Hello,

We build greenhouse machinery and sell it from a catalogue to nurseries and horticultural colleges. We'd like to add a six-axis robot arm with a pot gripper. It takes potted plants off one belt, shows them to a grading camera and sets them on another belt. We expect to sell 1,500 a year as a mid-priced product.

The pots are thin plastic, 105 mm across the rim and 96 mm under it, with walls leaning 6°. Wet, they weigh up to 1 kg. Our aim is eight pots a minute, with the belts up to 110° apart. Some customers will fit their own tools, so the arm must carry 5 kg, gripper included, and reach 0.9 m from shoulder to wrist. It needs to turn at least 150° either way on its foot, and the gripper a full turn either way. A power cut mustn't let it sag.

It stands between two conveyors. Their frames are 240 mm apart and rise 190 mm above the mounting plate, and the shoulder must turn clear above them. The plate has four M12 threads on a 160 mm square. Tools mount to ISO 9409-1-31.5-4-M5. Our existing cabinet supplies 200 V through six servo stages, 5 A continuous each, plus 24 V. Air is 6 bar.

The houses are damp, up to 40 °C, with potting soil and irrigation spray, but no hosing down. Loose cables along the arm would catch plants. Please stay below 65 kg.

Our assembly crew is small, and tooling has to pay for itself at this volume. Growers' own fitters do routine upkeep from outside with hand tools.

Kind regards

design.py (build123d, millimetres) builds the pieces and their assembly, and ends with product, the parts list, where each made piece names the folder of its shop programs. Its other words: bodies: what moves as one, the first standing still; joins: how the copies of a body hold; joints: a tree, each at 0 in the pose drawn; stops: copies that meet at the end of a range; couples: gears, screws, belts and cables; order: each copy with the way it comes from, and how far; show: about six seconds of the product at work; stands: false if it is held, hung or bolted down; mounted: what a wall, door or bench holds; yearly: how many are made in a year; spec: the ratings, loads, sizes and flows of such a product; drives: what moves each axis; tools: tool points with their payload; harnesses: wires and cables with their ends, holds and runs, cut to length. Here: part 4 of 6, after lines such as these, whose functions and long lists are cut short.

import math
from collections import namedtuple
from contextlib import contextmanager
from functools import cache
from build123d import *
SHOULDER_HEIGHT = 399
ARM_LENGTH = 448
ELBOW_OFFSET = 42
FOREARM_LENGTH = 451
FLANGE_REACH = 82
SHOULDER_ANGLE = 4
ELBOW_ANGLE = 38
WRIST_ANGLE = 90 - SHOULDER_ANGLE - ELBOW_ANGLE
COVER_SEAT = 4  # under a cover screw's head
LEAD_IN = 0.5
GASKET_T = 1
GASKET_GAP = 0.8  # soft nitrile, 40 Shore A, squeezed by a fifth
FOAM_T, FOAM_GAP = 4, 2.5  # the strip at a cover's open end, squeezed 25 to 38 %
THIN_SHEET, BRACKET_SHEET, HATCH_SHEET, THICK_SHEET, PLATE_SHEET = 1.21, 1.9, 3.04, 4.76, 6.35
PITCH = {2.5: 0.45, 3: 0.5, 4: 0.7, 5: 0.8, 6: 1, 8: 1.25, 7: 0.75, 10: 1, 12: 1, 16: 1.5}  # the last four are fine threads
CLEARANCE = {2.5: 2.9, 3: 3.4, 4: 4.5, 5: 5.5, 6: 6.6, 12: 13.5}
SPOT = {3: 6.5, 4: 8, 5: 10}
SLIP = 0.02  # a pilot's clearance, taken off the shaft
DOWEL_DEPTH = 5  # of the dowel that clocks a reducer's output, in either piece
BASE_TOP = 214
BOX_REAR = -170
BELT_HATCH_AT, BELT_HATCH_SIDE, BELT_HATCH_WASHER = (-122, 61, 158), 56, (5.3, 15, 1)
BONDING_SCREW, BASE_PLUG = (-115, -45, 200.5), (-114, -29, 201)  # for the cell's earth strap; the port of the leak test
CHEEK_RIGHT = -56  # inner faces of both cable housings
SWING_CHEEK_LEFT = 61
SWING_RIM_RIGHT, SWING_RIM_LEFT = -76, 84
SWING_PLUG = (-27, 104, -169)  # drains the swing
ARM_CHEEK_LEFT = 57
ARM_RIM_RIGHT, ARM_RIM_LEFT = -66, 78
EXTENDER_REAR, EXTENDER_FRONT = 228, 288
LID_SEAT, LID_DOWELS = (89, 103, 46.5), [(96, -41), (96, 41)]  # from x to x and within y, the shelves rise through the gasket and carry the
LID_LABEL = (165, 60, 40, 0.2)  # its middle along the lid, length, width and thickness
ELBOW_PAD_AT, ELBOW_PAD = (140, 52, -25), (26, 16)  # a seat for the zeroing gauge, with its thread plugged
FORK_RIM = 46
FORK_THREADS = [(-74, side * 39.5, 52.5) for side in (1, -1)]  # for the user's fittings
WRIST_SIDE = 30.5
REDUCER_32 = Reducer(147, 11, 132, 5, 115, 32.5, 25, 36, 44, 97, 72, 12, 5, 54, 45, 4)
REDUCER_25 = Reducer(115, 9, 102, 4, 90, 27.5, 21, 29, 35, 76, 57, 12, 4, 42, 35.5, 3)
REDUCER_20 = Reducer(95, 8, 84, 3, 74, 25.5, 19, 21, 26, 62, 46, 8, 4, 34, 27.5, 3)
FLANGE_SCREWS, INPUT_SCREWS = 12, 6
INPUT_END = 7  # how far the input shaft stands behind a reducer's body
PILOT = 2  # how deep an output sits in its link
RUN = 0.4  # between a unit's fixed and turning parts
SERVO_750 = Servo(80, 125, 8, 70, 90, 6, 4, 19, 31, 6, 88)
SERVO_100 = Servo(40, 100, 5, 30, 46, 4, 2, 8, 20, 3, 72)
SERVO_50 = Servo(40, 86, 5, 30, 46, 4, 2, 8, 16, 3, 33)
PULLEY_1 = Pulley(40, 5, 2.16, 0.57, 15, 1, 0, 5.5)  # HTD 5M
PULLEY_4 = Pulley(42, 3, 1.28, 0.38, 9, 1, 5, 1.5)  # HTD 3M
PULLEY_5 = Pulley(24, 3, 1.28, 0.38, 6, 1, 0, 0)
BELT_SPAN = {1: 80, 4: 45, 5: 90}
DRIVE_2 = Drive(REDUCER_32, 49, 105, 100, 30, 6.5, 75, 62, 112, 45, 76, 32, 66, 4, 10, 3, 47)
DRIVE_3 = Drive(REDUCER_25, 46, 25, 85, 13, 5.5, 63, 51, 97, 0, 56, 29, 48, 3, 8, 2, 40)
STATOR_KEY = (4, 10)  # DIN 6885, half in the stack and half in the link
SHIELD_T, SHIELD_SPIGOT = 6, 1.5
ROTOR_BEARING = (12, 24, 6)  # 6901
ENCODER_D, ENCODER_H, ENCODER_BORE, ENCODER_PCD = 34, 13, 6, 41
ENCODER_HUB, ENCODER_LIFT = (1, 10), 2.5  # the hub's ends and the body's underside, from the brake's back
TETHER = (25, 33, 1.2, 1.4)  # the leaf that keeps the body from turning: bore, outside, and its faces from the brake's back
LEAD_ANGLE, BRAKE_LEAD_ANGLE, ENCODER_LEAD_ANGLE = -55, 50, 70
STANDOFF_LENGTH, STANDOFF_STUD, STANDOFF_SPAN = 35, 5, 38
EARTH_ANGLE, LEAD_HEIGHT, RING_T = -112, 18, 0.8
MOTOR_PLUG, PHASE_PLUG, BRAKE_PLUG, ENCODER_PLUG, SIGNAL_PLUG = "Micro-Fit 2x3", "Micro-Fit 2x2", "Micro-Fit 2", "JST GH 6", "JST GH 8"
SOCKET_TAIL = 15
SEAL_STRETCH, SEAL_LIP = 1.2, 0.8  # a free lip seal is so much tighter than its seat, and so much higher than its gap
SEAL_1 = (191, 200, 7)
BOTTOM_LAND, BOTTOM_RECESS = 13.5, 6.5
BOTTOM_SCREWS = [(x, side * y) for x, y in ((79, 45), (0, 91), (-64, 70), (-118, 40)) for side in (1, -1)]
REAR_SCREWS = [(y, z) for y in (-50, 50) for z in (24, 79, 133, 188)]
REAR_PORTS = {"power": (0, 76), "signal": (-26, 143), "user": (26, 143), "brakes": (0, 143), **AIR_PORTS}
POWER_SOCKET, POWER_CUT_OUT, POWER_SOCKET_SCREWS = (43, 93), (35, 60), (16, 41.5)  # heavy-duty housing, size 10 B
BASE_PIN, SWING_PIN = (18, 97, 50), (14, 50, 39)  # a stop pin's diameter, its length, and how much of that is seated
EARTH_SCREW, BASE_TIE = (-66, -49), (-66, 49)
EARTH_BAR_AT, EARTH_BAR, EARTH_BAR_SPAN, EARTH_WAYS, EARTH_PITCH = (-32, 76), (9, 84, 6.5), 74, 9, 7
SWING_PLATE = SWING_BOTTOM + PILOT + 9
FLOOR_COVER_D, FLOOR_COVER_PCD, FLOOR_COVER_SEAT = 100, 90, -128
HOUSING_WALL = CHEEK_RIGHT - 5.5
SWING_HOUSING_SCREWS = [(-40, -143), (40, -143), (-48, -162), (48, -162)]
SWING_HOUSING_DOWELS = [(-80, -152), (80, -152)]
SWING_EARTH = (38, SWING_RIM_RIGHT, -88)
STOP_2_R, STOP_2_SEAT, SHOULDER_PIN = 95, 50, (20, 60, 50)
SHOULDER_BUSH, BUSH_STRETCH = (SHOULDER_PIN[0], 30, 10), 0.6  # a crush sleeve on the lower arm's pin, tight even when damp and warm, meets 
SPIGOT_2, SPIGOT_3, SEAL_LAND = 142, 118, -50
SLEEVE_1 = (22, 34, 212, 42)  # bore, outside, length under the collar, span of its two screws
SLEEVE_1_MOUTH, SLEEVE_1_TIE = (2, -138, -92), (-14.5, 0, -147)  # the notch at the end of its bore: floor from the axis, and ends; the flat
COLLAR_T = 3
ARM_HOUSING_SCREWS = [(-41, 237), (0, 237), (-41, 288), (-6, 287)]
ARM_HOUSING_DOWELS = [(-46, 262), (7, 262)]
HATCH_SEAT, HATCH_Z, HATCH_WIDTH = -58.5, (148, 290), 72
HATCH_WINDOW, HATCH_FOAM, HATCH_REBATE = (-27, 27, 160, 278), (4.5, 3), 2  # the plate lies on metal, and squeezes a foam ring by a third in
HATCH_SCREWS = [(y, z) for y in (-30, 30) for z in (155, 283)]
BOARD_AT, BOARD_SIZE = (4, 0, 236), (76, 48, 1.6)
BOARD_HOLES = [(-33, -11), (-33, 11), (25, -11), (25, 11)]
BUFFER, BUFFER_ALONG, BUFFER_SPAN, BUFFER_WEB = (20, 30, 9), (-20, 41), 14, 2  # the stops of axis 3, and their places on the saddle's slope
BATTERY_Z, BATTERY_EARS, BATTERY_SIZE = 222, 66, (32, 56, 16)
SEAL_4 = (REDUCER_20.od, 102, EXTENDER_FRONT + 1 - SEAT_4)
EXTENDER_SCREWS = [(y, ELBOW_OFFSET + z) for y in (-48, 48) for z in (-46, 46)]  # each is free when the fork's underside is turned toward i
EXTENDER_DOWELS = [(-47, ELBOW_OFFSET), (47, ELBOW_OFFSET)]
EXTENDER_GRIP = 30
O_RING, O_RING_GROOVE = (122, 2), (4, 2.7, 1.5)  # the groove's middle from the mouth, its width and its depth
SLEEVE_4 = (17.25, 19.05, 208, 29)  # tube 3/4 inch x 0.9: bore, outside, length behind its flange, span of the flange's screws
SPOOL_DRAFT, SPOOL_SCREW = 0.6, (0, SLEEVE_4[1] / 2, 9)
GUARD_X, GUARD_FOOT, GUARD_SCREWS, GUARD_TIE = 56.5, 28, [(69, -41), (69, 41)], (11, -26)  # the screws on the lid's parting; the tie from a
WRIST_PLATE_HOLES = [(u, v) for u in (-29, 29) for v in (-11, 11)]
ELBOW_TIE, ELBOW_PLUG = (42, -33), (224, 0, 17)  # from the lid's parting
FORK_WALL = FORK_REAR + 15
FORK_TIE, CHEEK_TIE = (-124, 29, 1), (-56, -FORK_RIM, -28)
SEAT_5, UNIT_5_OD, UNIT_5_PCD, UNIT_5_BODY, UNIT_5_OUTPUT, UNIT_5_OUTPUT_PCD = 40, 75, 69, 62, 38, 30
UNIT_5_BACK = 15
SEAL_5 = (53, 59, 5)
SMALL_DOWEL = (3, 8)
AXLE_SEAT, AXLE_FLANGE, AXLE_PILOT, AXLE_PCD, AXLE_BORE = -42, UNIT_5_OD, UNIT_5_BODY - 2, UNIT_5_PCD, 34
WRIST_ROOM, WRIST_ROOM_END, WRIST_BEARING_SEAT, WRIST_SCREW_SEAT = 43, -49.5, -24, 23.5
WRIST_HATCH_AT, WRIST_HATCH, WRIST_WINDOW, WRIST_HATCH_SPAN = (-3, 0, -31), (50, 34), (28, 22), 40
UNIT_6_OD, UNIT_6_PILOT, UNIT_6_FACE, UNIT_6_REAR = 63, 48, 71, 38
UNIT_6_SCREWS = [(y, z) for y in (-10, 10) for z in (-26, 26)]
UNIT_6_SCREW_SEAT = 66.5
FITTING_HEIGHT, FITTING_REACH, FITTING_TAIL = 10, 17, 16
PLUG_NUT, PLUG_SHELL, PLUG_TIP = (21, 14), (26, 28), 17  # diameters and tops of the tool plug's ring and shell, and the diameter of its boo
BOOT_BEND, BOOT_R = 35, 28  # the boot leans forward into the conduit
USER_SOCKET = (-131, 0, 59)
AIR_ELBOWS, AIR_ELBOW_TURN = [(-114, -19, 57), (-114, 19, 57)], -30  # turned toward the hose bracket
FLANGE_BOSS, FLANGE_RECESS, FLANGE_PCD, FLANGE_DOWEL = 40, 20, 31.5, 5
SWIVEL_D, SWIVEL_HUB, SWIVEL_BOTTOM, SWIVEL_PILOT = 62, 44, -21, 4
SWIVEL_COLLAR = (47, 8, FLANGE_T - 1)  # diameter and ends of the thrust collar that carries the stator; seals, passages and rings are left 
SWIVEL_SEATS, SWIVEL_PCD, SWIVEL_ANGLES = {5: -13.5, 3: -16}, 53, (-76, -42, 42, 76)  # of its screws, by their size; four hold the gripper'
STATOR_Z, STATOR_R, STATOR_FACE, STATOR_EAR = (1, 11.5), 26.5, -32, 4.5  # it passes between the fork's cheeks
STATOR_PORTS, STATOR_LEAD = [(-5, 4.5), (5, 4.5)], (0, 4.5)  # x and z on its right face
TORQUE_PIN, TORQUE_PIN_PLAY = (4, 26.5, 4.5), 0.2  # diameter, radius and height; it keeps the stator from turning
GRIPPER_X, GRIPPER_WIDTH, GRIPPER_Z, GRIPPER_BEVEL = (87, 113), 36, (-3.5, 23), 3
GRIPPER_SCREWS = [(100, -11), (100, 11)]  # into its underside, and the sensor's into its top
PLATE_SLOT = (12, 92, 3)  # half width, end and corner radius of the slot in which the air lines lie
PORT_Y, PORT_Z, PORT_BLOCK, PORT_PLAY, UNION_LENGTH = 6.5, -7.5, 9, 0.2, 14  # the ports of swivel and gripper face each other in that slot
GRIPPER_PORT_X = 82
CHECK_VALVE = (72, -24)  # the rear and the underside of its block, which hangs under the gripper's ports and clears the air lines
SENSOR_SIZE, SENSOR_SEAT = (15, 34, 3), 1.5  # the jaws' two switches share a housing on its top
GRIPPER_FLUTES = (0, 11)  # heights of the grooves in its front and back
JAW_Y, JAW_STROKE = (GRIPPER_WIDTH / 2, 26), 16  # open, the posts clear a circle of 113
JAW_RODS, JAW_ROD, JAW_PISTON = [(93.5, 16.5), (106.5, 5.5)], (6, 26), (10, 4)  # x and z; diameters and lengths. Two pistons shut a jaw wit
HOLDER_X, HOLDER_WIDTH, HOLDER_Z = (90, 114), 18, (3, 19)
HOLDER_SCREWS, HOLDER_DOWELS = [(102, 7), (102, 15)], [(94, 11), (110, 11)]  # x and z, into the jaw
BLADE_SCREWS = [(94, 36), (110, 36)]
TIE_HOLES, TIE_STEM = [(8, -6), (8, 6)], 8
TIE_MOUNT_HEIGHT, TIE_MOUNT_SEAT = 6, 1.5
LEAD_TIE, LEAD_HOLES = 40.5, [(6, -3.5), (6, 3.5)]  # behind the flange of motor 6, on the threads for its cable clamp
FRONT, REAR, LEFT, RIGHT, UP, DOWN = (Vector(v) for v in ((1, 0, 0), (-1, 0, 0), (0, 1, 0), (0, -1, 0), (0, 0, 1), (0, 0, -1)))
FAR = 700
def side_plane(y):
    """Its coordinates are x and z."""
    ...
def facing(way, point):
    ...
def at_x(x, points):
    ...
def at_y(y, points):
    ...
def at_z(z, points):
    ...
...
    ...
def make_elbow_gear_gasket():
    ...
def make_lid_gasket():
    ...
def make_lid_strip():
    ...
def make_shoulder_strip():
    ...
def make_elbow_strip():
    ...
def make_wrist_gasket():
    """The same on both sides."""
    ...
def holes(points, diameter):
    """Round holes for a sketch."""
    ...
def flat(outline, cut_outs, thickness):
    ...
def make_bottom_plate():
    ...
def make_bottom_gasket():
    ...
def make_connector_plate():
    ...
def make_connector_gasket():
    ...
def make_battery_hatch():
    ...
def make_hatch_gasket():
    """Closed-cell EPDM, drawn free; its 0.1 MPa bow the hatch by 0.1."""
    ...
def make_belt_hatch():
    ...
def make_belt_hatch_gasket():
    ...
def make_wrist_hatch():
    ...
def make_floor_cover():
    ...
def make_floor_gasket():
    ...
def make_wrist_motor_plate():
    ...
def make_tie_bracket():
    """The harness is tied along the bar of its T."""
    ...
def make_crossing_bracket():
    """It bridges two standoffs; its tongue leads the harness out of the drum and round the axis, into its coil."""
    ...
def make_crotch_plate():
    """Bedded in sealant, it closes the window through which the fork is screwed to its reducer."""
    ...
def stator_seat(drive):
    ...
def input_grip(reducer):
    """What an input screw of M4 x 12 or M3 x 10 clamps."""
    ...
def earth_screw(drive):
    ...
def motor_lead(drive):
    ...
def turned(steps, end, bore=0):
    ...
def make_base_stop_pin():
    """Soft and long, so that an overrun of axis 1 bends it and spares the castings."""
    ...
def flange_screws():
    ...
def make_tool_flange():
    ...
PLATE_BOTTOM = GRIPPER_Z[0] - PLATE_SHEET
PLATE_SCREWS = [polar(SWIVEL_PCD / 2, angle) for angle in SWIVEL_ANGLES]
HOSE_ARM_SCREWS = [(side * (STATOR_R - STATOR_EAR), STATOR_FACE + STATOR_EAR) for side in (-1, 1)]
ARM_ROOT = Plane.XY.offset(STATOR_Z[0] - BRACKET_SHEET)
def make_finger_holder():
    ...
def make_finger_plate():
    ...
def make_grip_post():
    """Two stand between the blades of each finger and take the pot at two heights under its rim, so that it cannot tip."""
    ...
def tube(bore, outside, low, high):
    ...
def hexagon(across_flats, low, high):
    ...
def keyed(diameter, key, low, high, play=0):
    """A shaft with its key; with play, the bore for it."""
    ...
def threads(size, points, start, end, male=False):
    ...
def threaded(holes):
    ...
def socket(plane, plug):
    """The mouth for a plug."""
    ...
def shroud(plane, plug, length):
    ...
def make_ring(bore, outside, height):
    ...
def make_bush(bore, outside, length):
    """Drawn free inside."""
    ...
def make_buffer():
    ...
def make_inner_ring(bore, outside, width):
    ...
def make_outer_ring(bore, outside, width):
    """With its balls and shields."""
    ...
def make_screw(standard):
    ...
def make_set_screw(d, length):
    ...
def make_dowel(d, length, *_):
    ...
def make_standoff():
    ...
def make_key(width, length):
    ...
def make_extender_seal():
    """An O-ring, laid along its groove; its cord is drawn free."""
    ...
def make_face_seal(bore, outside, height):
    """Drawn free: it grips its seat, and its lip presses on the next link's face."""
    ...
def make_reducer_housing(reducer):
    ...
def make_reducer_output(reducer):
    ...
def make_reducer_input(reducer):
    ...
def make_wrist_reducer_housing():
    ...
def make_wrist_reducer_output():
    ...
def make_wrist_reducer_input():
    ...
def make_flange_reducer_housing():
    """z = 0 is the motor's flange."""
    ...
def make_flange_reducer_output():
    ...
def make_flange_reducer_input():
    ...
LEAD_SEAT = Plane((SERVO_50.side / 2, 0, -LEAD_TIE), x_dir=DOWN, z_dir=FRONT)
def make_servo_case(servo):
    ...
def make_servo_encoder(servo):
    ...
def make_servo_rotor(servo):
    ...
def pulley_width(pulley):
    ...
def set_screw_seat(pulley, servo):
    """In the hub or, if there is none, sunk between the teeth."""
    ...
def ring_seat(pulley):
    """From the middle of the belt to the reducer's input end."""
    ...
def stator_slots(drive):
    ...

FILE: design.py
def drive_sockets(drive):
    """For the phases, the brake and the encoder."""
    def upright(place, angle):
        return Plane((*place, LEAD_HEIGHT), x_dir=polar(1, angle), z_dir=UP)

    return (upright(motor_lead(drive), LEAD_ANGLE), upright(polar(drive.brake / 2 + 2.5, BRAKE_LEAD_ANGLE), BRAKE_LEAD_ANGLE),
            Plane((*polar(ENCODER_D / 2 + 2, ENCODER_LEAD_ANGLE), drive.brake_length + ENCODER_H / 2 + 1), x_dir=polar(1, ENCODER_LEAD_ANGLE + 90), z_dir=polar(1, ENCODER_LEAD_ANGLE)))


def make_stator_windings(drive):
    """The coils, and the short lead with its socket."""
    seat, tall, mouth = stator_seat(drive), drive.winding - 0.5, drive_sockets(drive)[0]
    with BuildPart() as windings:
        add([tube(drive.air + 2.6, drive.stator - 5, z, z + tall) for z in (seat, seat - drive.stack - tall)])
        with Locations((0, 0, seat - drive.stack / 2)), stator_slots(drive):
            Box(6, 4.5, drive.stack)
        add([rod(Vector(*motor_lead(drive), seat + 1), UP, 5, LEAD_HEIGHT - seat - 9), shroud(mouth, PHASE_PLUG, 12)])
        cut(socket(mouth, PHASE_PLUG))
    return windings.part


def make_magnet_ring(drive):
    seat, outer = stator_seat(drive), drive.air - 1.2
    with BuildPart() as ring:
        add(tube(drive.rotor, outer, seat - drive.stack - 2, seat + 2))
        with Locations((0, 0, seat - drive.stack / 2)), PolarLocations(outer / 2, 28):
            Box(6, 0.5, drive.stack + 4, mode=Mode.SUBTRACT)
    return ring.part


def encoder_ears():
    return bolt_circle(ENCODER_PCD, 2, ENCODER_LEAD_ANGLE + 90)


def brake_threads(drive):
    return threads(2.5, encoder_ears(), drive.brake_length, drive.brake_length - 6.5)


def make_brake_body(drive):
    """Coil body and armature plate on three sleeves, drawn released."""
    screws, mouth = bolt_circle(drive.brake_pcd, 3), drive_sockets(drive)[1]
    with BuildPart() as body:
        add([tube(2 * drive.brake_bore - 1, drive.brake - 1, 5.5, 9), turned([(drive.brake, 9)], drive.brake_length, 2 * drive.brake_bore - 1)])
        add([*rods(at_z(0, screws), UP, 1.75 * drive.brake_screw, 6), shroud(mouth, BRAKE_PLUG, 8)])
        cut(socket(mouth, BRAKE_PLUG))
        threaded(brake_threads(drive))
        with Locations(*screws):
            Hole(drive.brake_screw / 2 + 0.15)
    return body.part


def make_brake_disc(drive):
    with BuildPart() as disc:
        add(turned([(drive.brake_pcd - 2.25 * drive.brake_screw, 0.1), (2 * drive.brake_bore - 2, 5.4)], drive.brake_bore + 4))
        cut(*keyed(drive.brake_bore, drive.key, 0, FAR, 0.2))
    return disc.part


def make_encoder_body():
    """It rides on its hub in bearings of its own, so the shaft alone locates it; two studs under it are riveted to the tether."""
    mouth = Plane(Pos(0, 0, -DRIVE_2.brake_length) * drive_sockets(DRIVE_2)[2].location)
    bore, outside, _, top = TETHER
    with BuildPart() as body:
        add([turned([(ENCODER_D, ENCODER_LIFT)], ENCODER_H), shroud(mouth, ENCODER_PLUG, 5)])
        add(rods(at_z(top, bolt_circle((bore + outside) / 2, 2, ENCODER_LEAD_ANGLE)), UP, 3.5, ENCODER_LIFT))
        cut(tube(0, 22 + 2 * RUN, 0, ENCODER_HUB[1] + RUN), tube(0, SPOT[3], 0, ENCODER_H), socket(mouth, ENCODER_PLUG))
    return body.part


def make_encoder_tether():
    """A spring steel ring on two feet, a quarter turn from the body's studs: stiff round the axis, it gives 1 either way along it, at 2.5 N a mm."""
    bore, outside, low, top = TETHER
    with BuildPart() as tether:
        add([tube(0, outside, low, top), prism(hull(Plane.XY.offset(low), [(x, y, 3) for x, y in encoder_ears()]), UP * (top - low))])
        add(rods(at_z(0, encoder_ears()), UP, 5.5, low))
        Hole(bore / 2)
        with Locations(*encoder_ears()):
            Hole(CLEARANCE[2.5] / 2)
    return tether.part


def make_encoder_disc():
    """With its hub, which a screw in the middle draws against the shaft's shoulder."""
    low, high = ENCODER_HUB
    with BuildPart() as disc:
        add(turned([(12, low), (22, high - 3)], high))
        cut(tube(0, ENCODER_BORE, 0, high - 2.5), tube(0, CLEARANCE[3], 0, high))
    return disc.part


def make_interface_board():
    length, width, thickness = BOARD_SIZE
    return flat(rounded_box(Plane.XY, -length / 2, length / 2, -width / 2, width / 2, 2), holes(BOARD_HOLES, 3.2), thickness)


def make_battery_pack():
    width, length, height = BATTERY_SIZE
    with BuildPart() as pack:
        add(block((-width / 2, width / 2), (-length / 2, length / 2), (0, height)))
        fillet(pack.edges().filter_by(Axis.Y).group_by(Axis.Z)[-1], 7)
        add(prism(hull(Plane.XY, [(x, y, 4) for x, y in bolt_circle(BATTERY_EARS, 2, 90)]), UP * 3))
        with Locations(*bolt_circle(BATTERY_EARS, 2, 90)):
            Hole(CLEARANCE[3] / 2)
    return pack.part


def make_lid_label():
    """Drawn bent to the lid's crown."""
    x, length, width, thickness = LID_LABEL
    lid = cover_outer("Elbow lid")
    with BuildPart() as label:
        join(prism(rounded_box(Plane.XY.offset(10), x - length / 2, x + length / 2, -width / 2, width / 2, 3), UP * 40))
        keep(Pos(0, 0, thickness) * lid)
        cut(lid)
    return label.part


def make_power_socket():
    (width, length), (a, b) = POWER_SOCKET, POWER_CUT_OUT
    with BuildPart() as housing:
        for w, h, low, high in ((width, length, 0, 5), (width, length - 20, 5, 29), (a - 1, b - 1, -8, 0)):
            with BuildSketch(Plane.XY.offset(low)):
                RectangleRounded(w, h, 4)
            extrude(amount=high - low)
        cut(prism(rounded_box(Plane.XY.offset(20), -a / 2, a / 2, -b / 2 - 2, b / 2 + 2, 2), UP * 10))
        with Locations((0, 0, 24)), GridLocations(4.5, 6, 6, 7):  # pins, since the cabinet's cable is the live side
            Cylinder(0.8, 8)
        add([rod(Vector(x, y, 18), FRONT * (1 if x > 0 else -1), 6, 4) for x, y in corners(width / 2, 22)])  # the hood's levers catch on these
        with Locations(*corners(*POWER_SOCKET_SCREWS)):
            Hole(CLEARANCE[4] / 2)
    return housing.part


SOCKET_HEADER = Plane((0, 0, -SOCKET_TAIL), x_dir=FRONT, z_dir=DOWN)


def make_round_socket():
    with BuildPart() as shell:
        add([hexagon(20, 0, 4), tube(0, 16, -SOCKET_TAIL, 0)])
        cut(tube(8.4, 12, -5, 4), *rods(at_z(4, SOCKET_PINS), DOWN, 1, 6), socket(SOCKET_HEADER, SIGNAL_PLUG))
    return shell.part


def make_round_inlet(pins):
    with BuildPart() as shell:
        add([hexagon(20, 0, 4), tube(0, 16, -SOCKET_TAIL, 0), tube(8.7, 12, 4, 13), *rods(at_z(4, pins), UP, 0.8, 6)])
        cut(socket(SOCKET_HEADER, SIGNAL_PLUG))
    return shell.part


def make_earth_bar():
    """Each wire has a hole and a clamping screw of its own."""
    width, length, height = EARTH_BAR
    ways = [(0, EARTH_PITCH * (k - (EARTH_WAYS - 1) / 2)) for k in range(EARTH_WAYS)]
    with BuildPart() as bar:
        Box(width, length, height, align=(Align.CENTER, Align.CENTER, Align.MIN))
        add(rods(at_z(height / 2, ways), REAR, 5, width / 2 + 3))
        cut(*rods(at_z(height, ways), DOWN, 4, height - 0.5))
        with Locations(*EARTH_BAR_HOLES):
            Hole(CLEARANCE[4] / 2)
    return bar.part


def boot_section(angle):
    return Plane(Pos(BOOT_R, 0, PLUG_SHELL[1]) * Rot(0, angle, 0) * Pos(-BOOT_R, 0))


def make_round_plug():
    (_, neck), (shell, shoulder) = PLUG_NUT, PLUG_SHELL
    with BuildPart() as plug:
        add(turned([(PLUG_TIP, 2), (shell, neck)], shoulder))
        loft([boot_section(angle) * Face(Wire.make_circle(d / 2)) for angle, d in ((0, shell - 2), (BOOT_BEND / 2, PLUG_TIP + 3), (BOOT_BEND, PLUG_TIP))])
    return plug.part


def make_plug_nut():
    diameter, top = PLUG_NUT
    with BuildPart() as nut:
        add(turned([(12, -8.5), (diameter, 0)], top))
        cut(tube(0, 8.7, -8.5, 2), tube(0, PLUG_TIP, 2, top), *rods(at_z(3, bolt_circle(diameter + 1, 16)), UP, 2, top - 6))
    return nut.part


def make_panel_nut(size, across_flats, height):
    with BuildPart() as nut:
        add(hexagon(across_flats, 0, height))
        Hole(size / 2)
    return nut.part


def make_release_button():
    with BuildPart() as button:
        add([hexagon(10, 0, 1.8), turned([(7, -14), (4, 3)], 8)])
    return button.part


def make_air_bulkhead():
    with BuildPart() as union:
        add([hexagon(14, 0, 4), turned([(12, -FITTING_TAIL), (9, 4)], 12)])
        cut(tube(0, 2.5, -FAR, FAR), tube(0, 4, 2, FAR), tube(0, 4, -FAR, -4))
    return union.part


def make_air_plug():
    with BuildPart() as plug:
        add(turned([(4, 2), (6, 14)], 24))
    return plug.part


def make_air_elbow():
    """The tube leaves along x."""
    mouth = Vector(FITTING_REACH, 0, FITTING_HEIGHT)
    with BuildPart() as elbow:
        add([hexagon(12.5, 0, 4), tube(0, 10, -FITTING_TAIL, 0), turned([(10, 4)], mouth.Z + 5.5), rod(mouth, REAR, 9, FITTING_REACH)])
        cut(tube(0, 4, -FITTING_TAIL, mouth.Z + 2), rod(mouth, REAR, 4, 11), rod(mouth, REAR, 1.8, FITTING_REACH))
    return elbow.part


def make_air_union():
    """A key through the tube's mouth screws it in."""
    with BuildPart() as union:
        add(turned([(5, -4), (8, 0), (6, UNION_LENGTH - 3), (8, UNION_LENGTH - 2)], UNION_LENGTH))
        cut(hexagon(2.5, -4, 3), tube(0, 4, 3, UNION_LENGTH))
    return union.part


def make_tie_mount():
    """A saddle with two bridges and a sunk screw; the wires lie along x."""
    with BuildPart() as mount:
        Box(10, 16, TIE_MOUNT_HEIGHT, align=(Align.CENTER, Align.CENTER, Align.MIN))
        cut(block((-2, 2), z=(3, 4.5)), tube(0, 8, TIE_MOUNT_SEAT, FAR), tube(0, CLEARANCE[4], 0, FAR))
    return mount.part


def port_block(x, low=PORT_Z - PORT_BLOCK / 2, height=PORT_BLOCK):
    half = PLATE_SLOT[0] - PORT_PLAY
    return prism(rounded_box(Plane.XY.offset(low), *x, -half, half, PLATE_SLOT[2] / 2), UP * height)


def port_places(x):
    return at_x(x, [(-PORT_Y, PORT_Z), (PORT_Y, PORT_Z)])


def port_threads(x, way):
    return [{"male": False, "d": 5, "pitch": PITCH[5], "from": list(p), "to": list(p + way * 5)} for p in port_places(x)]


def stator_threads():
    return threads(3, HOSE_ARM_SCREWS, STATOR_Z[0], STATOR_Z[0] + 8)


def make_swivel_stator():
    (low, high), (pin, radius, height), (collar, start, end) = STATOR_Z, TORQUE_PIN, SWIVEL_COLLAR
    with BuildPart() as stator:
        add(prism(hull(Plane.XY.offset(low), [(0, STATOR_EAR, STATOR_R), *[(*p, STATOR_EAR) for p in HOSE_ARM_SCREWS]]), UP * (high - low)))
        chamfer(stator.faces().sort_by()[-1].edges(), LEAD_IN)
        add(Pos(0, radius) * turned([(pin, high - 1)], high + height))
        cut(tube(0, SWIVEL_HUB + 0.1, low, high), tube(0, collar + 0.4, start - 0.05, end + 0.05), *rods(at_y(STATOR_FACE, STATOR_PORTS), LEFT, 4, 9))
        threaded(stator_threads())
    return stator.part


def make_swivel_rotor():
    """Its hub reaches up round the tool flange; the face in it is ISO 9409-1-31.5-4-M5."""
    collar, start, end = SWIVEL_COLLAR
    with BuildPart() as rotor:
        add([turned([(SWIVEL_D, SWIVEL_BOTTOM), (SWIVEL_HUB, PLATE_BOTTOM)], end), tube(0, collar, start, end), port_block((0, SWIVEL_D / 2))])
        bored(UP, (0, 0, end), FLANGE_BOSS + RUN, end)
        add(turned([(FLANGE_RECESS - SLIP, -1)], SWIVEL_PILOT))
        clocked(UP, Plane.XY, 0, [(FLANGE_PCD / 2, 0)], FLANGE_DOWEL, 7)
        for size, places in ((5, bolt_circle(FLANGE_PCD, 4, 45)), (3, PLATE_SCREWS)):
            counterbored(DOWN, at_z(SWIVEL_SEATS[size], places), SPOT[size], SWIVEL_SEATS[size] - SWIVEL_BOTTOM)
            counterbored(UP, at_z(SWIVEL_SEATS[size], places), CLEARANCE[size], -SWIVEL_SEATS[size])
        threaded(port_threads(SWIVEL_D / 2, REAR))
    return rotor.part


def gripper_threads():
    low, high = GRIPPER_Z
    return threads(4, GRIPPER_SCREWS, low, low + 6) + threads(3, GRIPPER_SCREWS, high, high - 4.8) + port_threads(GRIPPER_PORT_X, FRONT)


def make_gripper_body():
    """The cylinders lie across it, and a jaw slides out of either end on two piston rods."""
    half, (bore, piston) = GRIPPER_WIDTH / 2, JAW_PISTON
    bush = JAW_ROD[1] - JAW_STROKE
    cylinders = rods(at_y(half, JAW_RODS), RIGHT, JAW_ROD[0] + 0.05, bush) + rods(at_y(half - bush, JAW_RODS), RIGHT, bore + 0.05, JAW_STROKE + piston + 2)
    with BuildPart() as body:
        add(block(GRIPPER_X, (-half, half), GRIPPER_Z))
        chamfer(body.edges().filter_by(Axis.Y).group_by()[-1], GRIPPER_BEVEL)
        cut(*rods(at_y(half, [(x, z) for x in GRIPPER_X for z in GRIPPER_FLUTES]), RIGHT, 3, GRIPPER_WIDTH))
        add(port_block((GRIPPER_PORT_X, PLATE_SLOT[1] - 1)))
        rear, low = CHECK_VALVE
        add(port_block((rear, PLATE_SLOT[1] - 1), low, PORT_Z - PORT_BLOCK / 2 - low))
        cut(*cylinders, *[Pos(0, 0, sum(HOLDER_Z)) * FLIP * cylinder for cylinder in cylinders])
        threaded(gripper_threads())
    return body.part


def make_gripper_sensor():
    width, length, height = SENSOR_SIZE
    with BuildPart() as sensor:
        add(prism(centred_box(Plane((sum(GRIPPER_X) / 2, 0, GRIPPER_Z[1])), width, length, 3), UP * height))
        chamfer(sensor.faces().sort_by()[-1].edges(), 1)
        with Locations(*at_z(GRIPPER_Z[1] + height, GRIPPER_SCREWS)):
            CounterBoreHole(CLEARANCE[3] / 2, SPOT[3] / 2, height - SENSOR_SEAT)
    return sensor.part


def jaw_threads():
    return [{"male": False, "d": 4, "pitch": PITCH[4], "from": [x, JAW_Y[1], z], "to": [x, JAW_Y[0], z]} for x, z in HOLDER_SCREWS]


def make_gripper_jaw():
    with BuildPart() as jaw:
        add(prism(rounded_box(side_plane(JAW_Y[0]), *GRIPPER_X, HOLDER_Z[0] - 2, HOLDER_Z[1] + 2, 4), LEFT * (JAW_Y[1] - JAW_Y[0])))
        add(rods(at_y(JAW_Y[0], JAW_RODS), RIGHT, *JAW_ROD) + rods(at_y(JAW_Y[0] - JAW_ROD[1], JAW_RODS), RIGHT, *JAW_PISTON))
        threaded(jaw_threads())
        cut(*rods(at_y(JAW_Y[1], HOLDER_DOWELS), RIGHT, SMALL_DOWEL[0], SMALL_DOWEL[1] / 2))
    return jaw.part



FLIP = Rot(180, 0, 0)
SWING = Pos(0, 0, SHOULDER_HEIGHT)
ARM = SWING * Rot(0, SHOULDER_ANGLE, 0)
ELBOW = ARM * Pos(0, 0, ARM_LENGTH) * Rot(0, ELBOW_ANGLE, 0)
FORK = ELBOW * Pos(FOREARM_LENGTH, 0, ELBOW_OFFSET)
WRIST = FORK * Rot(0, WRIST_ANGLE, 0)
FLANGE = WRIST * Plane((FLANGE_REACH, 0, 0), x_dir=UP, z_dir=FRONT).location
TOOL = FLANGE * FLIP

GEAR_1, GEAR_4, GEAR_5 = UNIT_1.location, ELBOW * UNIT_4.location, FORK * UNIT_5.location
GEAR_2, GEAR_3 = ARM * drive_plane(DRIVE_2).location, ELBOW * drive_plane(DRIVE_3).location
OUTPUT_2, OUTPUT_3 = SWING * facing(LEFT, (0, DRIVE_2.seat, 0)).location, ARM * facing(LEFT, (0, DRIVE_3.seat, ARM_LENGTH)).location
OUTPUT_6 = FLANGE * Pos(0, 0, UNIT_6_REAR - FLANGE_REACH)
BRAKE_2, BRAKE_3 = (gear * Pos(0, 0, hub_face(drive) - SHIELD_T) * FLIP for gear, drive in ((GEAR_2, DRIVE_2), (GEAR_3, DRIVE_3)))
CROSSING_2, CROSSING_3 = BRAKE_2 * Pos(DRIVE_2.bracket, 0, STANDOFF_LENGTH), BRAKE_3 * Pos(DRIVE_3.bracket, 0, STANDOFF_LENGTH)
ENCODERS = [BRAKE_2 * Pos(0, 0, DRIVE_2.brake_length), BRAKE_3 * Pos(0, 0, DRIVE_3.brake_length)]
SERVO_1, SERVO_4, SERVO_5, SERVO_6 = MOTOR_1.location, ELBOW * MOTOR_4.location, FORK * MOTOR_5.location, WRIST * MOTOR_6.location
CASE_1 = SERVO_1 * Rot(0, 0, 180)  # its sockets face the connector plate
BELT_1 = GEAR_1 * Pos(0, 0, -REDUCER_32.depth - INPUT_END - ring_seat(PULLEY_1)) * Rot(0, 0, 180)
BELT_4 = GEAR_4 * Pos(0, 0, -REDUCER_20.depth - INPUT_END - ring_seat(PULLEY_4))
BELT_5 = GEAR_5 * Pos(0, 0, UNIT_5_BACK + 1 + PULLEY_5.hub + pulley_width(PULLEY_5) / 2)
WHEEL_1, WHEEL_4, WHEEL_5 = BELT_1 * Pos(BELT_SPAN[1], 0), BELT_4 * Pos(BELT_SPAN[4], 0), BELT_5 * Pos(BELT_SPAN[5], 0)

SET_SCREWS = [wheel * Pos(set_screw_seat(pulley, servo)) * Rot(-90, 0, 0)
              for wheel, pulley, servo in ((WHEEL_1, PULLEY_1, SERVO_750), (WHEEL_4, PULLEY_4, SERVO_100), (WHEEL_5, PULLEY_5, SERVO_100), (BELT_5, PULLEY_5, SERVO_100))]
AXLE = FORK * facing(LEFT, (0, AXLE_SEAT, 0)).location
AXLE_BEARING = FORK * facing(RIGHT, (0, WRIST_BEARING_SEAT, 0)).location

BOTTOM = facing(DOWN, (0, 0, BOTTOM_RECESS)).location
PANEL = Plane((BOX_REAR - GASKET_GAP, 0, 0), x_dir=RIGHT, z_dir=REAR).location
PORTS = {name: PANEL * Pos(*place, THICK_SHEET) for name, place in REAR_PORTS.items()}
HATCH = ARM * Plane((HATCH_SEAT, 0, 0), x_dir=RIGHT, z_dir=REAR).location
BATTERY = HATCH * Pos(0, BATTERY_Z) * Rot(0, 180, 0)
LID = ELBOW * LID_PLANE.location
LINKS = {"swing": SWING, "arm": ARM, "elbow": ELBOW, "fork": FORK}
BRACKET_LINKS = {"swing": "swing", "column": "arm", "arm": "arm", "elbow": "elbow", "fork": "fork"}
BRACKETS = {name: LINKS[link] * TIES[name].location for name, link in BRACKET_LINKS.items()}
LEAD_CLAMP = SERVO_6 * LEAD_SEAT.location
COIL_2, COIL_3, COIL_5 = (link * Plane.XZ.location for link in (SWING, ARM * Pos(0, 0, ARM_LENGTH), FORK))  # z along the axis, toward the cable cover
GUIDE_1, GUIDE_4 = SWING * Pos(0, 0, SWING_PLATE), FORK * facing(FRONT, (FORK_WALL, 0, 0)).location
SPOOL, GUARD = GUIDE_4 * Pos(0, 0, -SLEEVE_4[2]), ELBOW * GUARD_PLANE.location
BAR = PANEL * Pos(*EARTH_BAR_AT) * FLIP
TIE_MOUNTS = [Pos(*BASE_TIE, MOTOR_1.origin.Z) * FLIP, GUIDE_1 * facing(REAR, SLEEVE_1_TIE).location, FORK * side_plane(CHEEK_TIE[1]).shift_origin(CHEEK_TIE).location]
FINGERS = [TOOL, TOOL * Pos(0, 0, sum(HOLDER_Z)) * FLIP]
HOSE_BRACKET = FORK * Pos(FORK_THREADS[1])
WRIST_ELBOWS = [FORK * Pos(place) * Rot(0, 0, AIR_ELBOW_TURN) for place in AIR_ELBOWS]
TOOL_PLUG = FORK * Pos(USER_SOCKET) * Pos(0, 0, 4)
UNIONS = [TOOL * facing(way, place).location for way, x in ((FRONT, SWIVEL_D / 2), (REAR, GRIPPER_PORT_X)) for place in port_places(x)]
UNDER_GASKET = Pos(0, 0, -GASKET_GAP)


# ---------------------------------------------------------------- Screws: each set has its size, the body it rides on and the seats of its heads

def above(frame, z, points):
    return [frame * Pos(x, y, z) for x, y in points]


def below(frame, z, points):
    return [place * FLIP for place in above(frame, z, points)]


def toward(frame, way, points):
    return [frame * facing(way, point).location for point in points]


def cover_screws(frame, name):
    out = covers()[name].rim.z_dir
    return toward(frame, out, [point + out * (GASKET_GAP + COVER_SEAT) for point in cover_holes(name)])


def flange_seats(gear, reducer):
    return above(gear, reducer.flange, bolt_circle(reducer.pcd, FLANGE_SCREWS))


def input_seats(gear, reducer):
    return below(gear, -reducer.depth - INPUT_END - input_grip(reducer), bolt_circle(reducer.input_pcd, INPUT_SCREWS))


def drive_screws(n, body, brake, crossing, drive, brake_screw):
    return {
        f"shield {n}": ("ISO4762 M5x16", body, above(brake, 0, shield_holes(drive))),
        f"brake {n}": (brake_screw, body, above(brake, drive.brake_length, bolt_circle(drive.brake_pcd, 3))),
        f"encoder {n}": ("ISO4762 M2.5x6", body, above(brake, drive.brake_length + TETHER[3], encoder_ears())),
        f"hub {n}": ("ISO4762 M3x8", f"rotor {n}", above(brake, drive.brake_length + ENCODER_HUB[1], [(0, 0)])),
        f"crossing {n}": ("ISO4762 M4x8", body, above(crossing, BRACKET_SHEET, bolt_circle(STANDOFF_SPAN, 2, 90))),
        f"earth {n}": ("ISO7380 M4x6", body, above(brake, RING_T, [earth_screw(drive)])),
    }


SCREWS = {
    "motor 1": ("ISO4762 M6x14", "base", below(SERVO_1, -SERVO_750.flange, servo_holes(SERVO_750))),
    "plate 1": ("ISO4762 M6x16", "base", below(Pos(), MOTOR_1.origin.Z, POSTS)),
    "earth 1": ("ISO7380 M4x6", "base", below(Pos(), MOTOR_1.origin.Z - RING_T, [EARTH_SCREW])),
    "gear 1": ("ISO4762 M5x20", "base", flange_seats(GEAR_1, REDUCER_32)),
    "input 1": ("ISO4762 M4x12", "input 1", input_seats(GEAR_1, REDUCER_32)),
    "bottom": ("ISO7380 M4x10", "base", above(BOTTOM, GASKET_GAP + HATCH_SHEET, BOTTOM_SCREWS)),
    "panel": ("ISO4762 M4x12", "base", above(PANEL, THICK_SHEET, REAR_SCREWS)),
    "power socket": ("ISO4762 M4x10", "base", above(PORTS["power"], 5, corners(*POWER_SOCKET_SCREWS))),
    "earth bar": ("ISO4762 M4x10", "base", above(BAR, EARTH_BAR[2], EARTH_BAR_HOLES)),
    "belt hatch": ("ISO4762 M5x12", "base", above(BELT_HATCH_SEAT.location, GASKET_GAP + HATCH_SHEET + BELT_HATCH_WASHER[2], [(0, 0)])),
    "bonding": ("ISO4762 M8x12", "base", [Pos(BONDING_SCREW)]),
    "base plug": ("ISO7380 M5x8", "base", [Pos(BASE_PLUG)]),
    "swing plug": ("ISO7380 M4x6", "swing", toward(SWING, LEFT, [SWING_PLUG])),
    "output 1": ("ISO4762 M5x16", "swing", above(SWING, SWING_PLATE, output_holes(REDUCER_32))),
    "sleeve 1": ("ISO7380 M3x8", "swing", above(SWING, SWING_PLATE + COLLAR_T, sleeve_holes(SLEEVE_1))),
    "coil bracket": ("ISO4762 M4x8", "base", above(COIL_SEAT.location, BRACKET_SHEET, TIE_HOLES)),
    "coil mount": ("ISO7380 M4x10", "swing", above(TIE_MOUNTS[1], TIE_MOUNT_SEAT, [(0, 0)])),
    "swing earth": ("ISO7380 M4x6", "swing", toward(SWING, RIGHT, [Vector(SWING_EARTH) + RIGHT * RING_T])),
    "floor cover": ("ISO7380 M3x6", "swing", above(SWING, FLOOR_COVER_SEAT + GASKET_GAP + BRACKET_SHEET, bolt_circle(FLOOR_COVER_PCD, 4, 45))),
    "output 2": ("ISO4762 M5x20", "swing", above(OUTPUT_2, SWING_RIM_LEFT - DRIVE_2.seat, output_holes(REDUCER_32))),
    "swing housing": ("ISO4762 M5x12", "swing", toward(SWING, RIGHT, at_y(HOUSING_WALL, SWING_HOUSING_SCREWS))),
    "shoulder cable cover": ("ISO4762 M4x12", "swing", cover_screws(SWING, "Shoulder cable cover")),
    "shoulder gear cover": ("ISO4762 M4x12", "swing", cover_screws(SWING, "Shoulder gear cover")),
    "gear 2": ("ISO4762 M5x20", "arm", flange_seats(GEAR_2, REDUCER_32)),
    "input 2": ("ISO4762 M4x12", "rotor 2", input_seats(GEAR_2, REDUCER_32)),
    **drive_screws(2, "arm", BRAKE_2, CROSSING_2, DRIVE_2, "ISO4762 M4x40"),
    "board": ("ISO4762 M3x8", "arm", above(ARM * BOARD_PLANE.location, BOARD_SIZE[2], BOARD_HOLES)),
    "battery": ("ISO7380 M3x6", "arm", below(HATCH, -3, BATTERY_SCREWS)),
    "hatch": ("ISO7380 M4x10", "arm", above(HATCH, HATCH_SHEET, HATCH_SCREWS)),
    **{f"buffer {n}": ("ISO7380 M3x8", "arm", above(ARM * seat.location, BUFFER_WEB, BUFFER_HOLES)) for n, seat in enumerate(BUFFER_SEATS, 1)},
    "output 3": ("ISO4762 M4x16", "arm", above(OUTPUT_3, ARM_RIM_LEFT - DRIVE_3.seat, output_holes(REDUCER_25))),
    "arm housing": ("ISO4762 M5x12", "arm", toward(ARM, RIGHT, at_y(HOUSING_WALL, ARM_HOUSING_SCREWS))),
    "elbow cable cover": ("ISO4762 M4x10", "arm", cover_screws(ARM, "Elbow cable cover")),
    "elbow gear cover": ("ISO4762 M4x12", "arm", cover_screws(ARM, "Elbow gear cover")),
    "gear 3": ("ISO4762 M4x16", "elbow", flange_seats(GEAR_3, REDUCER_25)),
    "input 3": ("ISO4762 M3x10", "rotor 3", input_seats(GEAR_3, REDUCER_25)),
    **drive_screws(3, "elbow", BRAKE_3, CROSSING_3, DRIVE_3, "ISO4762 M3x35"),
    "motor 4": ("ISO4762 M4x10", "elbow", below(SERVO_4, -SERVO_100.flange, servo_holes(SERVO_100))),
    "plate 4": ("ISO4762 M3x10", "elbow", below(SERVO_4, 0, WRIST_PLATE_HOLES)),
    "gear 4": ("ISO4762 M3x14", "elbow", flange_seats(GEAR_4, REDUCER_20)),
    "input 4": ("ISO4762 M3x10", "input 4", input_seats(GEAR_4, REDUCER_20)),
    "extender": ("ISO4762 M5x40", "elbow", toward(ELBOW, FRONT, at_x(EXTENDER_REAR + EXTENDER_GRIP, EXTENDER_SCREWS))),
    "lid": ("ISO4762 M4x12", "elbow", cover_screws(LID, "Elbow lid")),
    "elbow plug": ("ISO7380 M4x6", "elbow", [LID * Pos(ELBOW_PLUG)]),
    "gauge plug": ("ISO7380 M4x6", "elbow", toward(ELBOW, LEFT, [ELBOW_PAD_AT])),
    "output 4": ("ISO4762 M4x16", "fork", toward(FORK, FRONT, at_x(FORK_WALL, output_holes(REDUCER_20)))),
    "sleeve 4": ("ISO7380 M3x8", "fork", toward(FORK, FRONT, at_x(FORK_WALL + HATCH_SHEET, sleeve_holes(SLEEVE_4)))),
    "spool": ("ISO4762 M4x16", "fork", toward(SPOOL, LEFT, [SPOOL_SCREW])),
    "guard": ("ISO4762 M4x8", "elbow", above(LID, BRACKET_SHEET, GUARD_SCREWS)),
    "fork plug": ("ISO7380 M4x6", "fork", toward(FORK, UP, FORK_THREADS[:1])),
    "hose bracket": ("ISO4762 M4x8", "fork", above(HOSE_BRACKET, BRACKET_SHEET, [(0, 0)])),
    "crotch": ("ISO7380 M3x6", "fork", toward(FORK * Pos(THIN_SHEET, 0), FRONT, CROTCH_SCREWS)),
    "motor 5": ("ISO4762 M4x10", "fork", below(SERVO_5, -SERVO_100.flange, servo_holes(SERVO_100))),
    "plate 5": ("ISO4762 M3x10", "fork", above(SERVO_5, THICK_SHEET, WRIST_PLATE_HOLES)),
    "gear 5": ("ISO4762 M3x12", "fork", above(GEAR_5, FORK_RIM - SEAT_5, bolt_circle(UNIT_5_PCD, 8))),
    "axle": ("ISO4762 M3x10", "fork", toward(FORK, RIGHT, at_y(-FORK_RIM, bolt_circle(AXLE_PCD, 4, 45)))),
    "wrist belt cover": ("ISO4762 M3x10", "fork", cover_screws(FORK, "Wrist belt cover")),
    "wrist cable cover": ("ISO4762 M3x10", "fork", cover_screws(FORK, "Wrist cable cover")),
    "output 5": ("ISO4762 M3x10", "wrist", toward(WRIST, RIGHT, at_y(WRIST_SCREW_SEAT, bolt_circle(UNIT_5_OUTPUT_PCD, 8)))),
    "motor 6": ("ISO4762 M4x12", "wrist", below(SERVO_6, -SERVO_50.flange, servo_holes(SERVO_50))),
    "gear 6": ("ISO4762 M3x20", "wrist", toward(WRIST, FRONT, at_x(UNIT_6_SCREW_SEAT, UNIT_6_SCREWS))),
    "lead bracket": ("ISO7380 M3x6", "wrist", above(LEAD_CLAMP, THIN_SHEET, LEAD_HOLES)),
    "wrist hatch": ("ISO7380 M3x8", "wrist", above(WRIST * WRIST_HATCH_SEAT.location, BRACKET_SHEET, bolt_circle(WRIST_HATCH_SPAN, 2))),
    "output 6": ("ISO4762 M4x12", "flange", above(FLANGE, -5, flange_screws())),
    "hose arm": ("ISO7380 M3x8", "wrist", below(TOOL, ARM_ROOT.origin.Z, HOSE_ARM_SCREWS)),
    "swivel": ("ISO4762 M5x20", "flange", below(TOOL, SWIVEL_SEATS[5], bolt_circle(FLANGE_PCD, 4, 45))),
    "gripper plate": ("ISO4762 M3x12", "flange", below(TOOL, SWIVEL_SEATS[3], PLATE_SCREWS)),
    "sensor": ("ISO7380 M3x6", "flange", above(TOOL, GRIPPER_Z[1] + SENSOR_SEAT, GRIPPER_SCREWS)),
    "gripper": ("ISO4762 M4x12", "flange", below(TOOL, PLATE_BOTTOM, GRIPPER_SCREWS)),
    **{f"{name} bracket": ("ISO4762 M4x8", BRACKET_LINKS[name], below(place, 0, TIE_HOLES) if name == "elbow" else above(place, BRACKET_SHEET, TIE_HOLES))
       for name, place in BRACKETS.items()},
    "base mount": ("ISO7380 M4x6", "base", above(TIE_MOUNTS[0], TIE_MOUNT_SEAT, [(0, 0)])),
    "cheek mount": ("ISO4762 M4x8", "fork", above(TIE_MOUNTS[2], TIE_MOUNT_SEAT, [(0, 0)])),
}
for jaw, finger in zip(("left jaw", "right jaw"), FINGERS):
    SCREWS[jaw] = ("ISO4762 M4x25", jaw, toward(finger, LEFT, at_y(JAW_Y[1] + HOLDER_WIDTH, HOLDER_SCREWS)))
    SCREWS[f"{jaw} blade"] = ("ISO7380 M3x10", jaw, above(finger, HOLDER_Z[1] + HATCH_SHEET, BLADE_SCREWS + ROLLERS))
    SCREWS[f"{jaw} far blade"] = ("ISO7380 M3x10", jaw, below(finger, HOLDER_Z[0] - HATCH_SHEET, BLADE_SCREWS + ROLLERS))
SCREW_SIZES = sorted({size for size, _, _ in SCREWS.values()})


def screw_name(size):
    return size.replace("ISO4762", "Cap screw").replace("ISO7380", "Button screw")


def seats(size):
    return [(name, place) for name, (standard, _, places) in SCREWS.items() if standard == size for place in places]


def screws(*sets):
    return [f"{screw_name(size)}-{k + 1}" for size in SCREW_SIZES for k, (name, _) in enumerate(seats(size)) if name in sets]


DOWELS = [*toward(SWING, RIGHT, at_y(CHEEK_RIGHT + 5.5, SWING_HOUSING_DOWELS)), *toward(ARM, RIGHT, at_y(CHEEK_RIGHT + 5.5, ARM_HOUSING_DOWELS)),
          *toward(ELBOW, FRONT, at_x(EXTENDER_REAR - 5.5, EXTENDER_DOWELS)),
          *[place for output, reducer in ((GEAR_1, REDUCER_32), (OUTPUT_2, REDUCER_32), (OUTPUT_3, REDUCER_25), (GEAR_4, REDUCER_20))
            for place in above(output, reducer.face - DOWEL_DEPTH, output_dowel(reducer))],
          *above(LID, GASKET_GAP - 5.5, LID_DOWELS)]
SMALL_DOWELS = [*above(WRIST * UNIT_5.location, WRIST_SIDE - PILOT - SEAT_5 - SMALL_DOWEL[1] / 2, WRIST_DOWEL),
                *[place for finger in FINGERS for place in toward(finger, LEFT, at_y(JAW_Y[1] - SMALL_DOWEL[1] / 2, HOLDER_DOWELS))]]


def pin_place(way, seats, pin):
    return facing(way, seats[0] - way * pin[2]).location


def strip_place(frame, cover):
    return frame * covers()[cover].ends[0].offset(-(FOAM_T + FOAM_GAP) / 2).location


def free_seal(seat, outside, gap, stretch=SEAL_STRETCH):
    return seat - stretch, outside - stretch, gap + SEAL_LIP


# The stops hold a stall at peak torque. An overrun at full speed, stretched and with 5 kg, is spent in a piece that is then replaced;
# the castings' stop faces are inspected then, as their corners may set. The arm springs with 30 to 100 kN m a radian.
#   axis 1, 165 J: the base's soft steel pin bends 14 mm at 9 to 14 kN; the seats of both pins bear 150 MPa at most
#   axis 2, 115 J: the polyamide sleeve is crushed 3 mm at 23 to 34 kN; the steel pin's seat bears 155 MPa at most
#   axis 3, 39 J: the urethane pad gives 4 mm at 11 to 14 kN; the lid's ribs bend with 135 MPa, and stand on the housing with 55 MPa
SEALS = {"Base seal": free_seal(*SEAL_1, -SEAL_STRETCH), "Forearm seal": free_seal(*SEAL_4),  # the base's seal sits in a bore
         "Shoulder gear seal": free_seal(REDUCER_32.od, REDUCER_32.od + 6, SWING_CHEEK_LEFT - DRIVE_2.seat),
         "Shoulder cable seal": free_seal(SPIGOT_2, SPIGOT_2 + 9, SEAL_LAND - CHEEK_RIGHT),
         "Elbow gear seal": free_seal(REDUCER_25.od, REDUCER_25.od + 5, ARM_CHEEK_LEFT - DRIVE_3.seat),
         "Elbow cable seal": free_seal(SPIGOT_3, SPIGOT_3 + 4, SEAL_LAND - CHEEK_RIGHT), "Wrist seal": free_seal(*SEAL_5)}

if __name__ == "__main__":
    large_gear, middle_gear, small_gear = ([make(r) for make in (make_reducer_housing, make_reducer_output, make_reducer_input)] for r in (REDUCER_32, REDUCER_25, REDUCER_20))
    servo_750, servo_100, servo_50 = ([make(s) for make in (make_servo_case, make_servo_encoder, make_servo_rotor)] for s in (SERVO_750, SERVO_100, SERVO_50))
    screw = {size: make_screw(size) for size in SCREW_SIZES}
    seal = {name: make_face_seal(*sizes) for name, sizes in SEALS.items()}
    tie_bracket, crossing_bracket, tie_mount, standoff = make_tie_bracket(), make_crossing_bracket(), make_tie_mount(), make_standoff()
    inner_ring, outer_ring, encoder, encoder_disc = make_inner_ring(*ROTOR_BEARING), make_outer_ring(*ROTOR_BEARING), make_encoder_body(), make_encoder_disc()
    set_screw, dowel, small_dowel, buffer = make_set_screw(3, 5), make_dowel(4, 10), make_dowel(*SMALL_DOWEL), make_buffer()
    stator_key, tether, air_plug = make_key(*STATOR_KEY), make_encoder_tether(), make_air_plug()
    socket_nut, bulkhead, bulkhead_nut = make_panel_nut(16, 19, 3), make_air_bulkhead(), make_panel_nut(12, 14, 3)
    motor_plate, wrist_gasket = make_wrist_motor_plate(), make_wrist_gasket()
    air_elbow, air_union = make_air_elbow(), make_air_union()
    jaw, holder, blade, post = make_gripper_jaw(), make_finger_holder(), make_finger_plate(), make_grip_post()
    behind_panel = Pos(0, 0, -THICK_SHEET) * FLIP

    assembly = Compound(children=[
        Pos() * make_base(),  # Base-1
        SWING * make_swing(),  # Swing-1
        SWING * make_swing_cable_housing(),  # Swing cable housing-1
        ARM * make_lower_arm(),  # Lower arm-1
        ARM * make_arm_cable_housing(),  # Arm cable housing-1
        ELBOW * make_elbow_housing(),  # Elbow housing-1
        ELBOW * make_extender(),  # Extender-1
        FORK * make_wrist_fork(),  # Wrist fork-1
        WRIST * make_wrist_body(),  # Wrist body-1
        FLANGE * make_tool_flange(),  # Tool flange-1
        SWING * make_shoulder_cable_cover(),  # Shoulder cable cover-1
        SWING * make_shoulder_cable_gasket(),  # Shoulder cable gasket-1
        SWING * make_shoulder_gear_cover(),  # Shoulder gear cover-1
        SWING * make_shoulder_gear_gasket(),  # Shoulder gear gasket-1
        ARM * make_elbow_cable_cover(),  # Elbow cable cover-1
        ARM * make_elbow_cable_gasket(),  # Elbow cable gasket-1
        ARM * make_elbow_gear_cover(),  # Elbow gear cover-1
        ARM * make_elbow_gear_gasket(),  # Elbow gear gasket-1
        LID * make_elbow_lid(),  # Elbow lid-1
        LID * make_lid_gasket(),  # Lid gasket-1
        strip_place(LID, "Elbow lid") * make_lid_strip(),  # Lid strip-1
        LID * make_lid_label(),  # Lid label-1
        strip_place(SWING, "Shoulder gear cover") * make_shoulder_strip(),  # Shoulder strip-1
        strip_place(ARM, "Elbow gear cover") * make_elbow_strip(),  # Elbow strip-1
        FORK * make_wrist_belt_cover(),  # Wrist belt cover-1
        FORK * make_wrist_cable_cover(),  # Wrist cable cover-1
        *[FORK * Pos(0, y) * wrist_gasket for y in (0, -2 * FORK_RIM - GASKET_T)],  # Wrist gasket
        FORK * make_crotch_plate(),  # Crotch plate-1
        WRIST * WRIST_HATCH_SEAT.location * make_wrist_hatch(),  # Wrist hatch-1
        BELT_HATCH_SEAT.offset(GASKET_GAP).location * make_belt_hatch(),  # Belt hatch-1
        BELT_HATCH_SEAT.location * make_belt_hatch_gasket(),  # Belt hatch gasket-1
        BELT_HATCH_SEAT.offset(GASKET_GAP + HATCH_SHEET).location * make_ring(*BELT_HATCH_WASHER),  # Belt hatch washer-1
        BOTTOM * Pos(0, 0, GASKET_GAP) * make_bottom_plate(),  # Bottom plate-1
        BOTTOM * make_bottom_gasket(),  # Bottom gasket-1
        PANEL * make_connector_plate(),  # Connector plate-1
        PANEL * UNDER_GASKET * make_connector_gasket(),  # Connector gasket-1
        HATCH * make_battery_hatch(),  # Battery hatch-1
        HATCH * Pos(0, 0, -HATCH_REBATE) * make_hatch_gasket(),  # Hatch gasket-1
        SWING * Pos(0, 0, FLOOR_COVER_SEAT + GASKET_GAP) * make_floor_cover(),  # Floor cover-1
        SWING * Pos(0, 0, FLOOR_COVER_SEAT) * make_floor_gasket(),  # Floor gasket-1
        Pos(0, 0, BASE_TOP + 1 - SEAL_1[2]) * seal["Base seal"],  # Base seal-1
        GEAR_2 * seal["Shoulder gear seal"],  # Shoulder gear seal-1
        ARM * facing(RIGHT, (0, SEAL_LAND, 0)).location * seal["Shoulder cable seal"],  # Shoulder cable seal-1
        GEAR_3 * seal["Elbow gear seal"],  # Elbow gear seal-1
        ELBOW * facing(RIGHT, (0, SEAL_LAND, 0)).location * seal["Elbow cable seal"],  # Elbow cable seal-1
        GEAR_4 * seal["Forearm seal"],  # Forearm seal-1
        ELBOW * Plane.YZ.offset(EXTENDER_REAR - O_RING_GROOVE[2] + O_RING[1] / 2).location * make_extender_seal(),  # Extender seal-1
        *[FORK * facing(way, way * -(WRIST_SIDE + SEAL_5[2])).location * seal["Wrist seal"] for way in (RIGHT, LEFT)],  # Wrist seal
        pin_place(UP, BASE_STOP, BASE_PIN) * make_base_stop_pin(),  # Base stop pin-1
        SWING * pin_place(DOWN, SWING_STOP, SWING_PIN) * make_dowel(*SWING_PIN),  # Swing stop pin-1

        ARM * pin_place(LEFT, SHOULDER_STOP, SHOULDER_PIN) * make_dowel(*SHOULDER_PIN),  # Shoulder stop pin-1
        ARM * facing(LEFT, SHOULDER_STOP[0]).location * make_bush(*SHOULDER_BUSH),  # Shoulder stop sleeve-1
        *[ARM * seat.location * buffer for seat in BUFFER_SEATS],  # Elbow buffer
        *[place * dowel for place in DOWELS],  # Dowel
        *[place * small_dowel for place in SMALL_DOWELS],  # Small dowel
        *[place * large_gear[0] for place in (GEAR_1, GEAR_2)],  # Reducer 32 housing
        *[place * large_gear[1] for place in (GEAR_1, OUTPUT_2)],  # Reducer 32 output
        *[place * large_gear[2] for place in (GEAR_1, GEAR_2)],  # Reducer 32 input
        GEAR_3 * middle_gear[0],  # Reducer 25 housing-1
        OUTPUT_3 * middle_gear[1],  # Reducer 25 output-1
        GEAR_3 * middle_gear[2],  # Reducer 25 input-1
        GEAR_4 * small_gear[0],  # Reducer 20 housing-1
        GEAR_4 * small_gear[1],  # Reducer 20 output-1
        GEAR_4 * small_gear[2],  # Reducer 20 input-1
        GEAR_5 * make_wrist_reducer_housing(),  # Reducer 17 housing-1
        WRIST * UNIT_5.location * make_wrist_reducer_output(),  # Reducer 17 output-1
        GEAR_5 * make_wrist_reducer_input(),  # Reducer 17 input-1
        SERVO_6 * make_flange_reducer_housing(),  # Reducer 14 housing-1
        OUTPUT_6 * make_flange_reducer_output(),  # Reducer 14 output-1
        SERVO_6 * make_flange_reducer_input(),  # Reducer 14 input-1
        CASE_1 * servo_750[0],  # Servo 750 W case-1
        CASE_1 * servo_750[1],  # Servo 750 W encoder-1
        CASE_1 * servo_750[2],  # Servo 750 W rotor-1
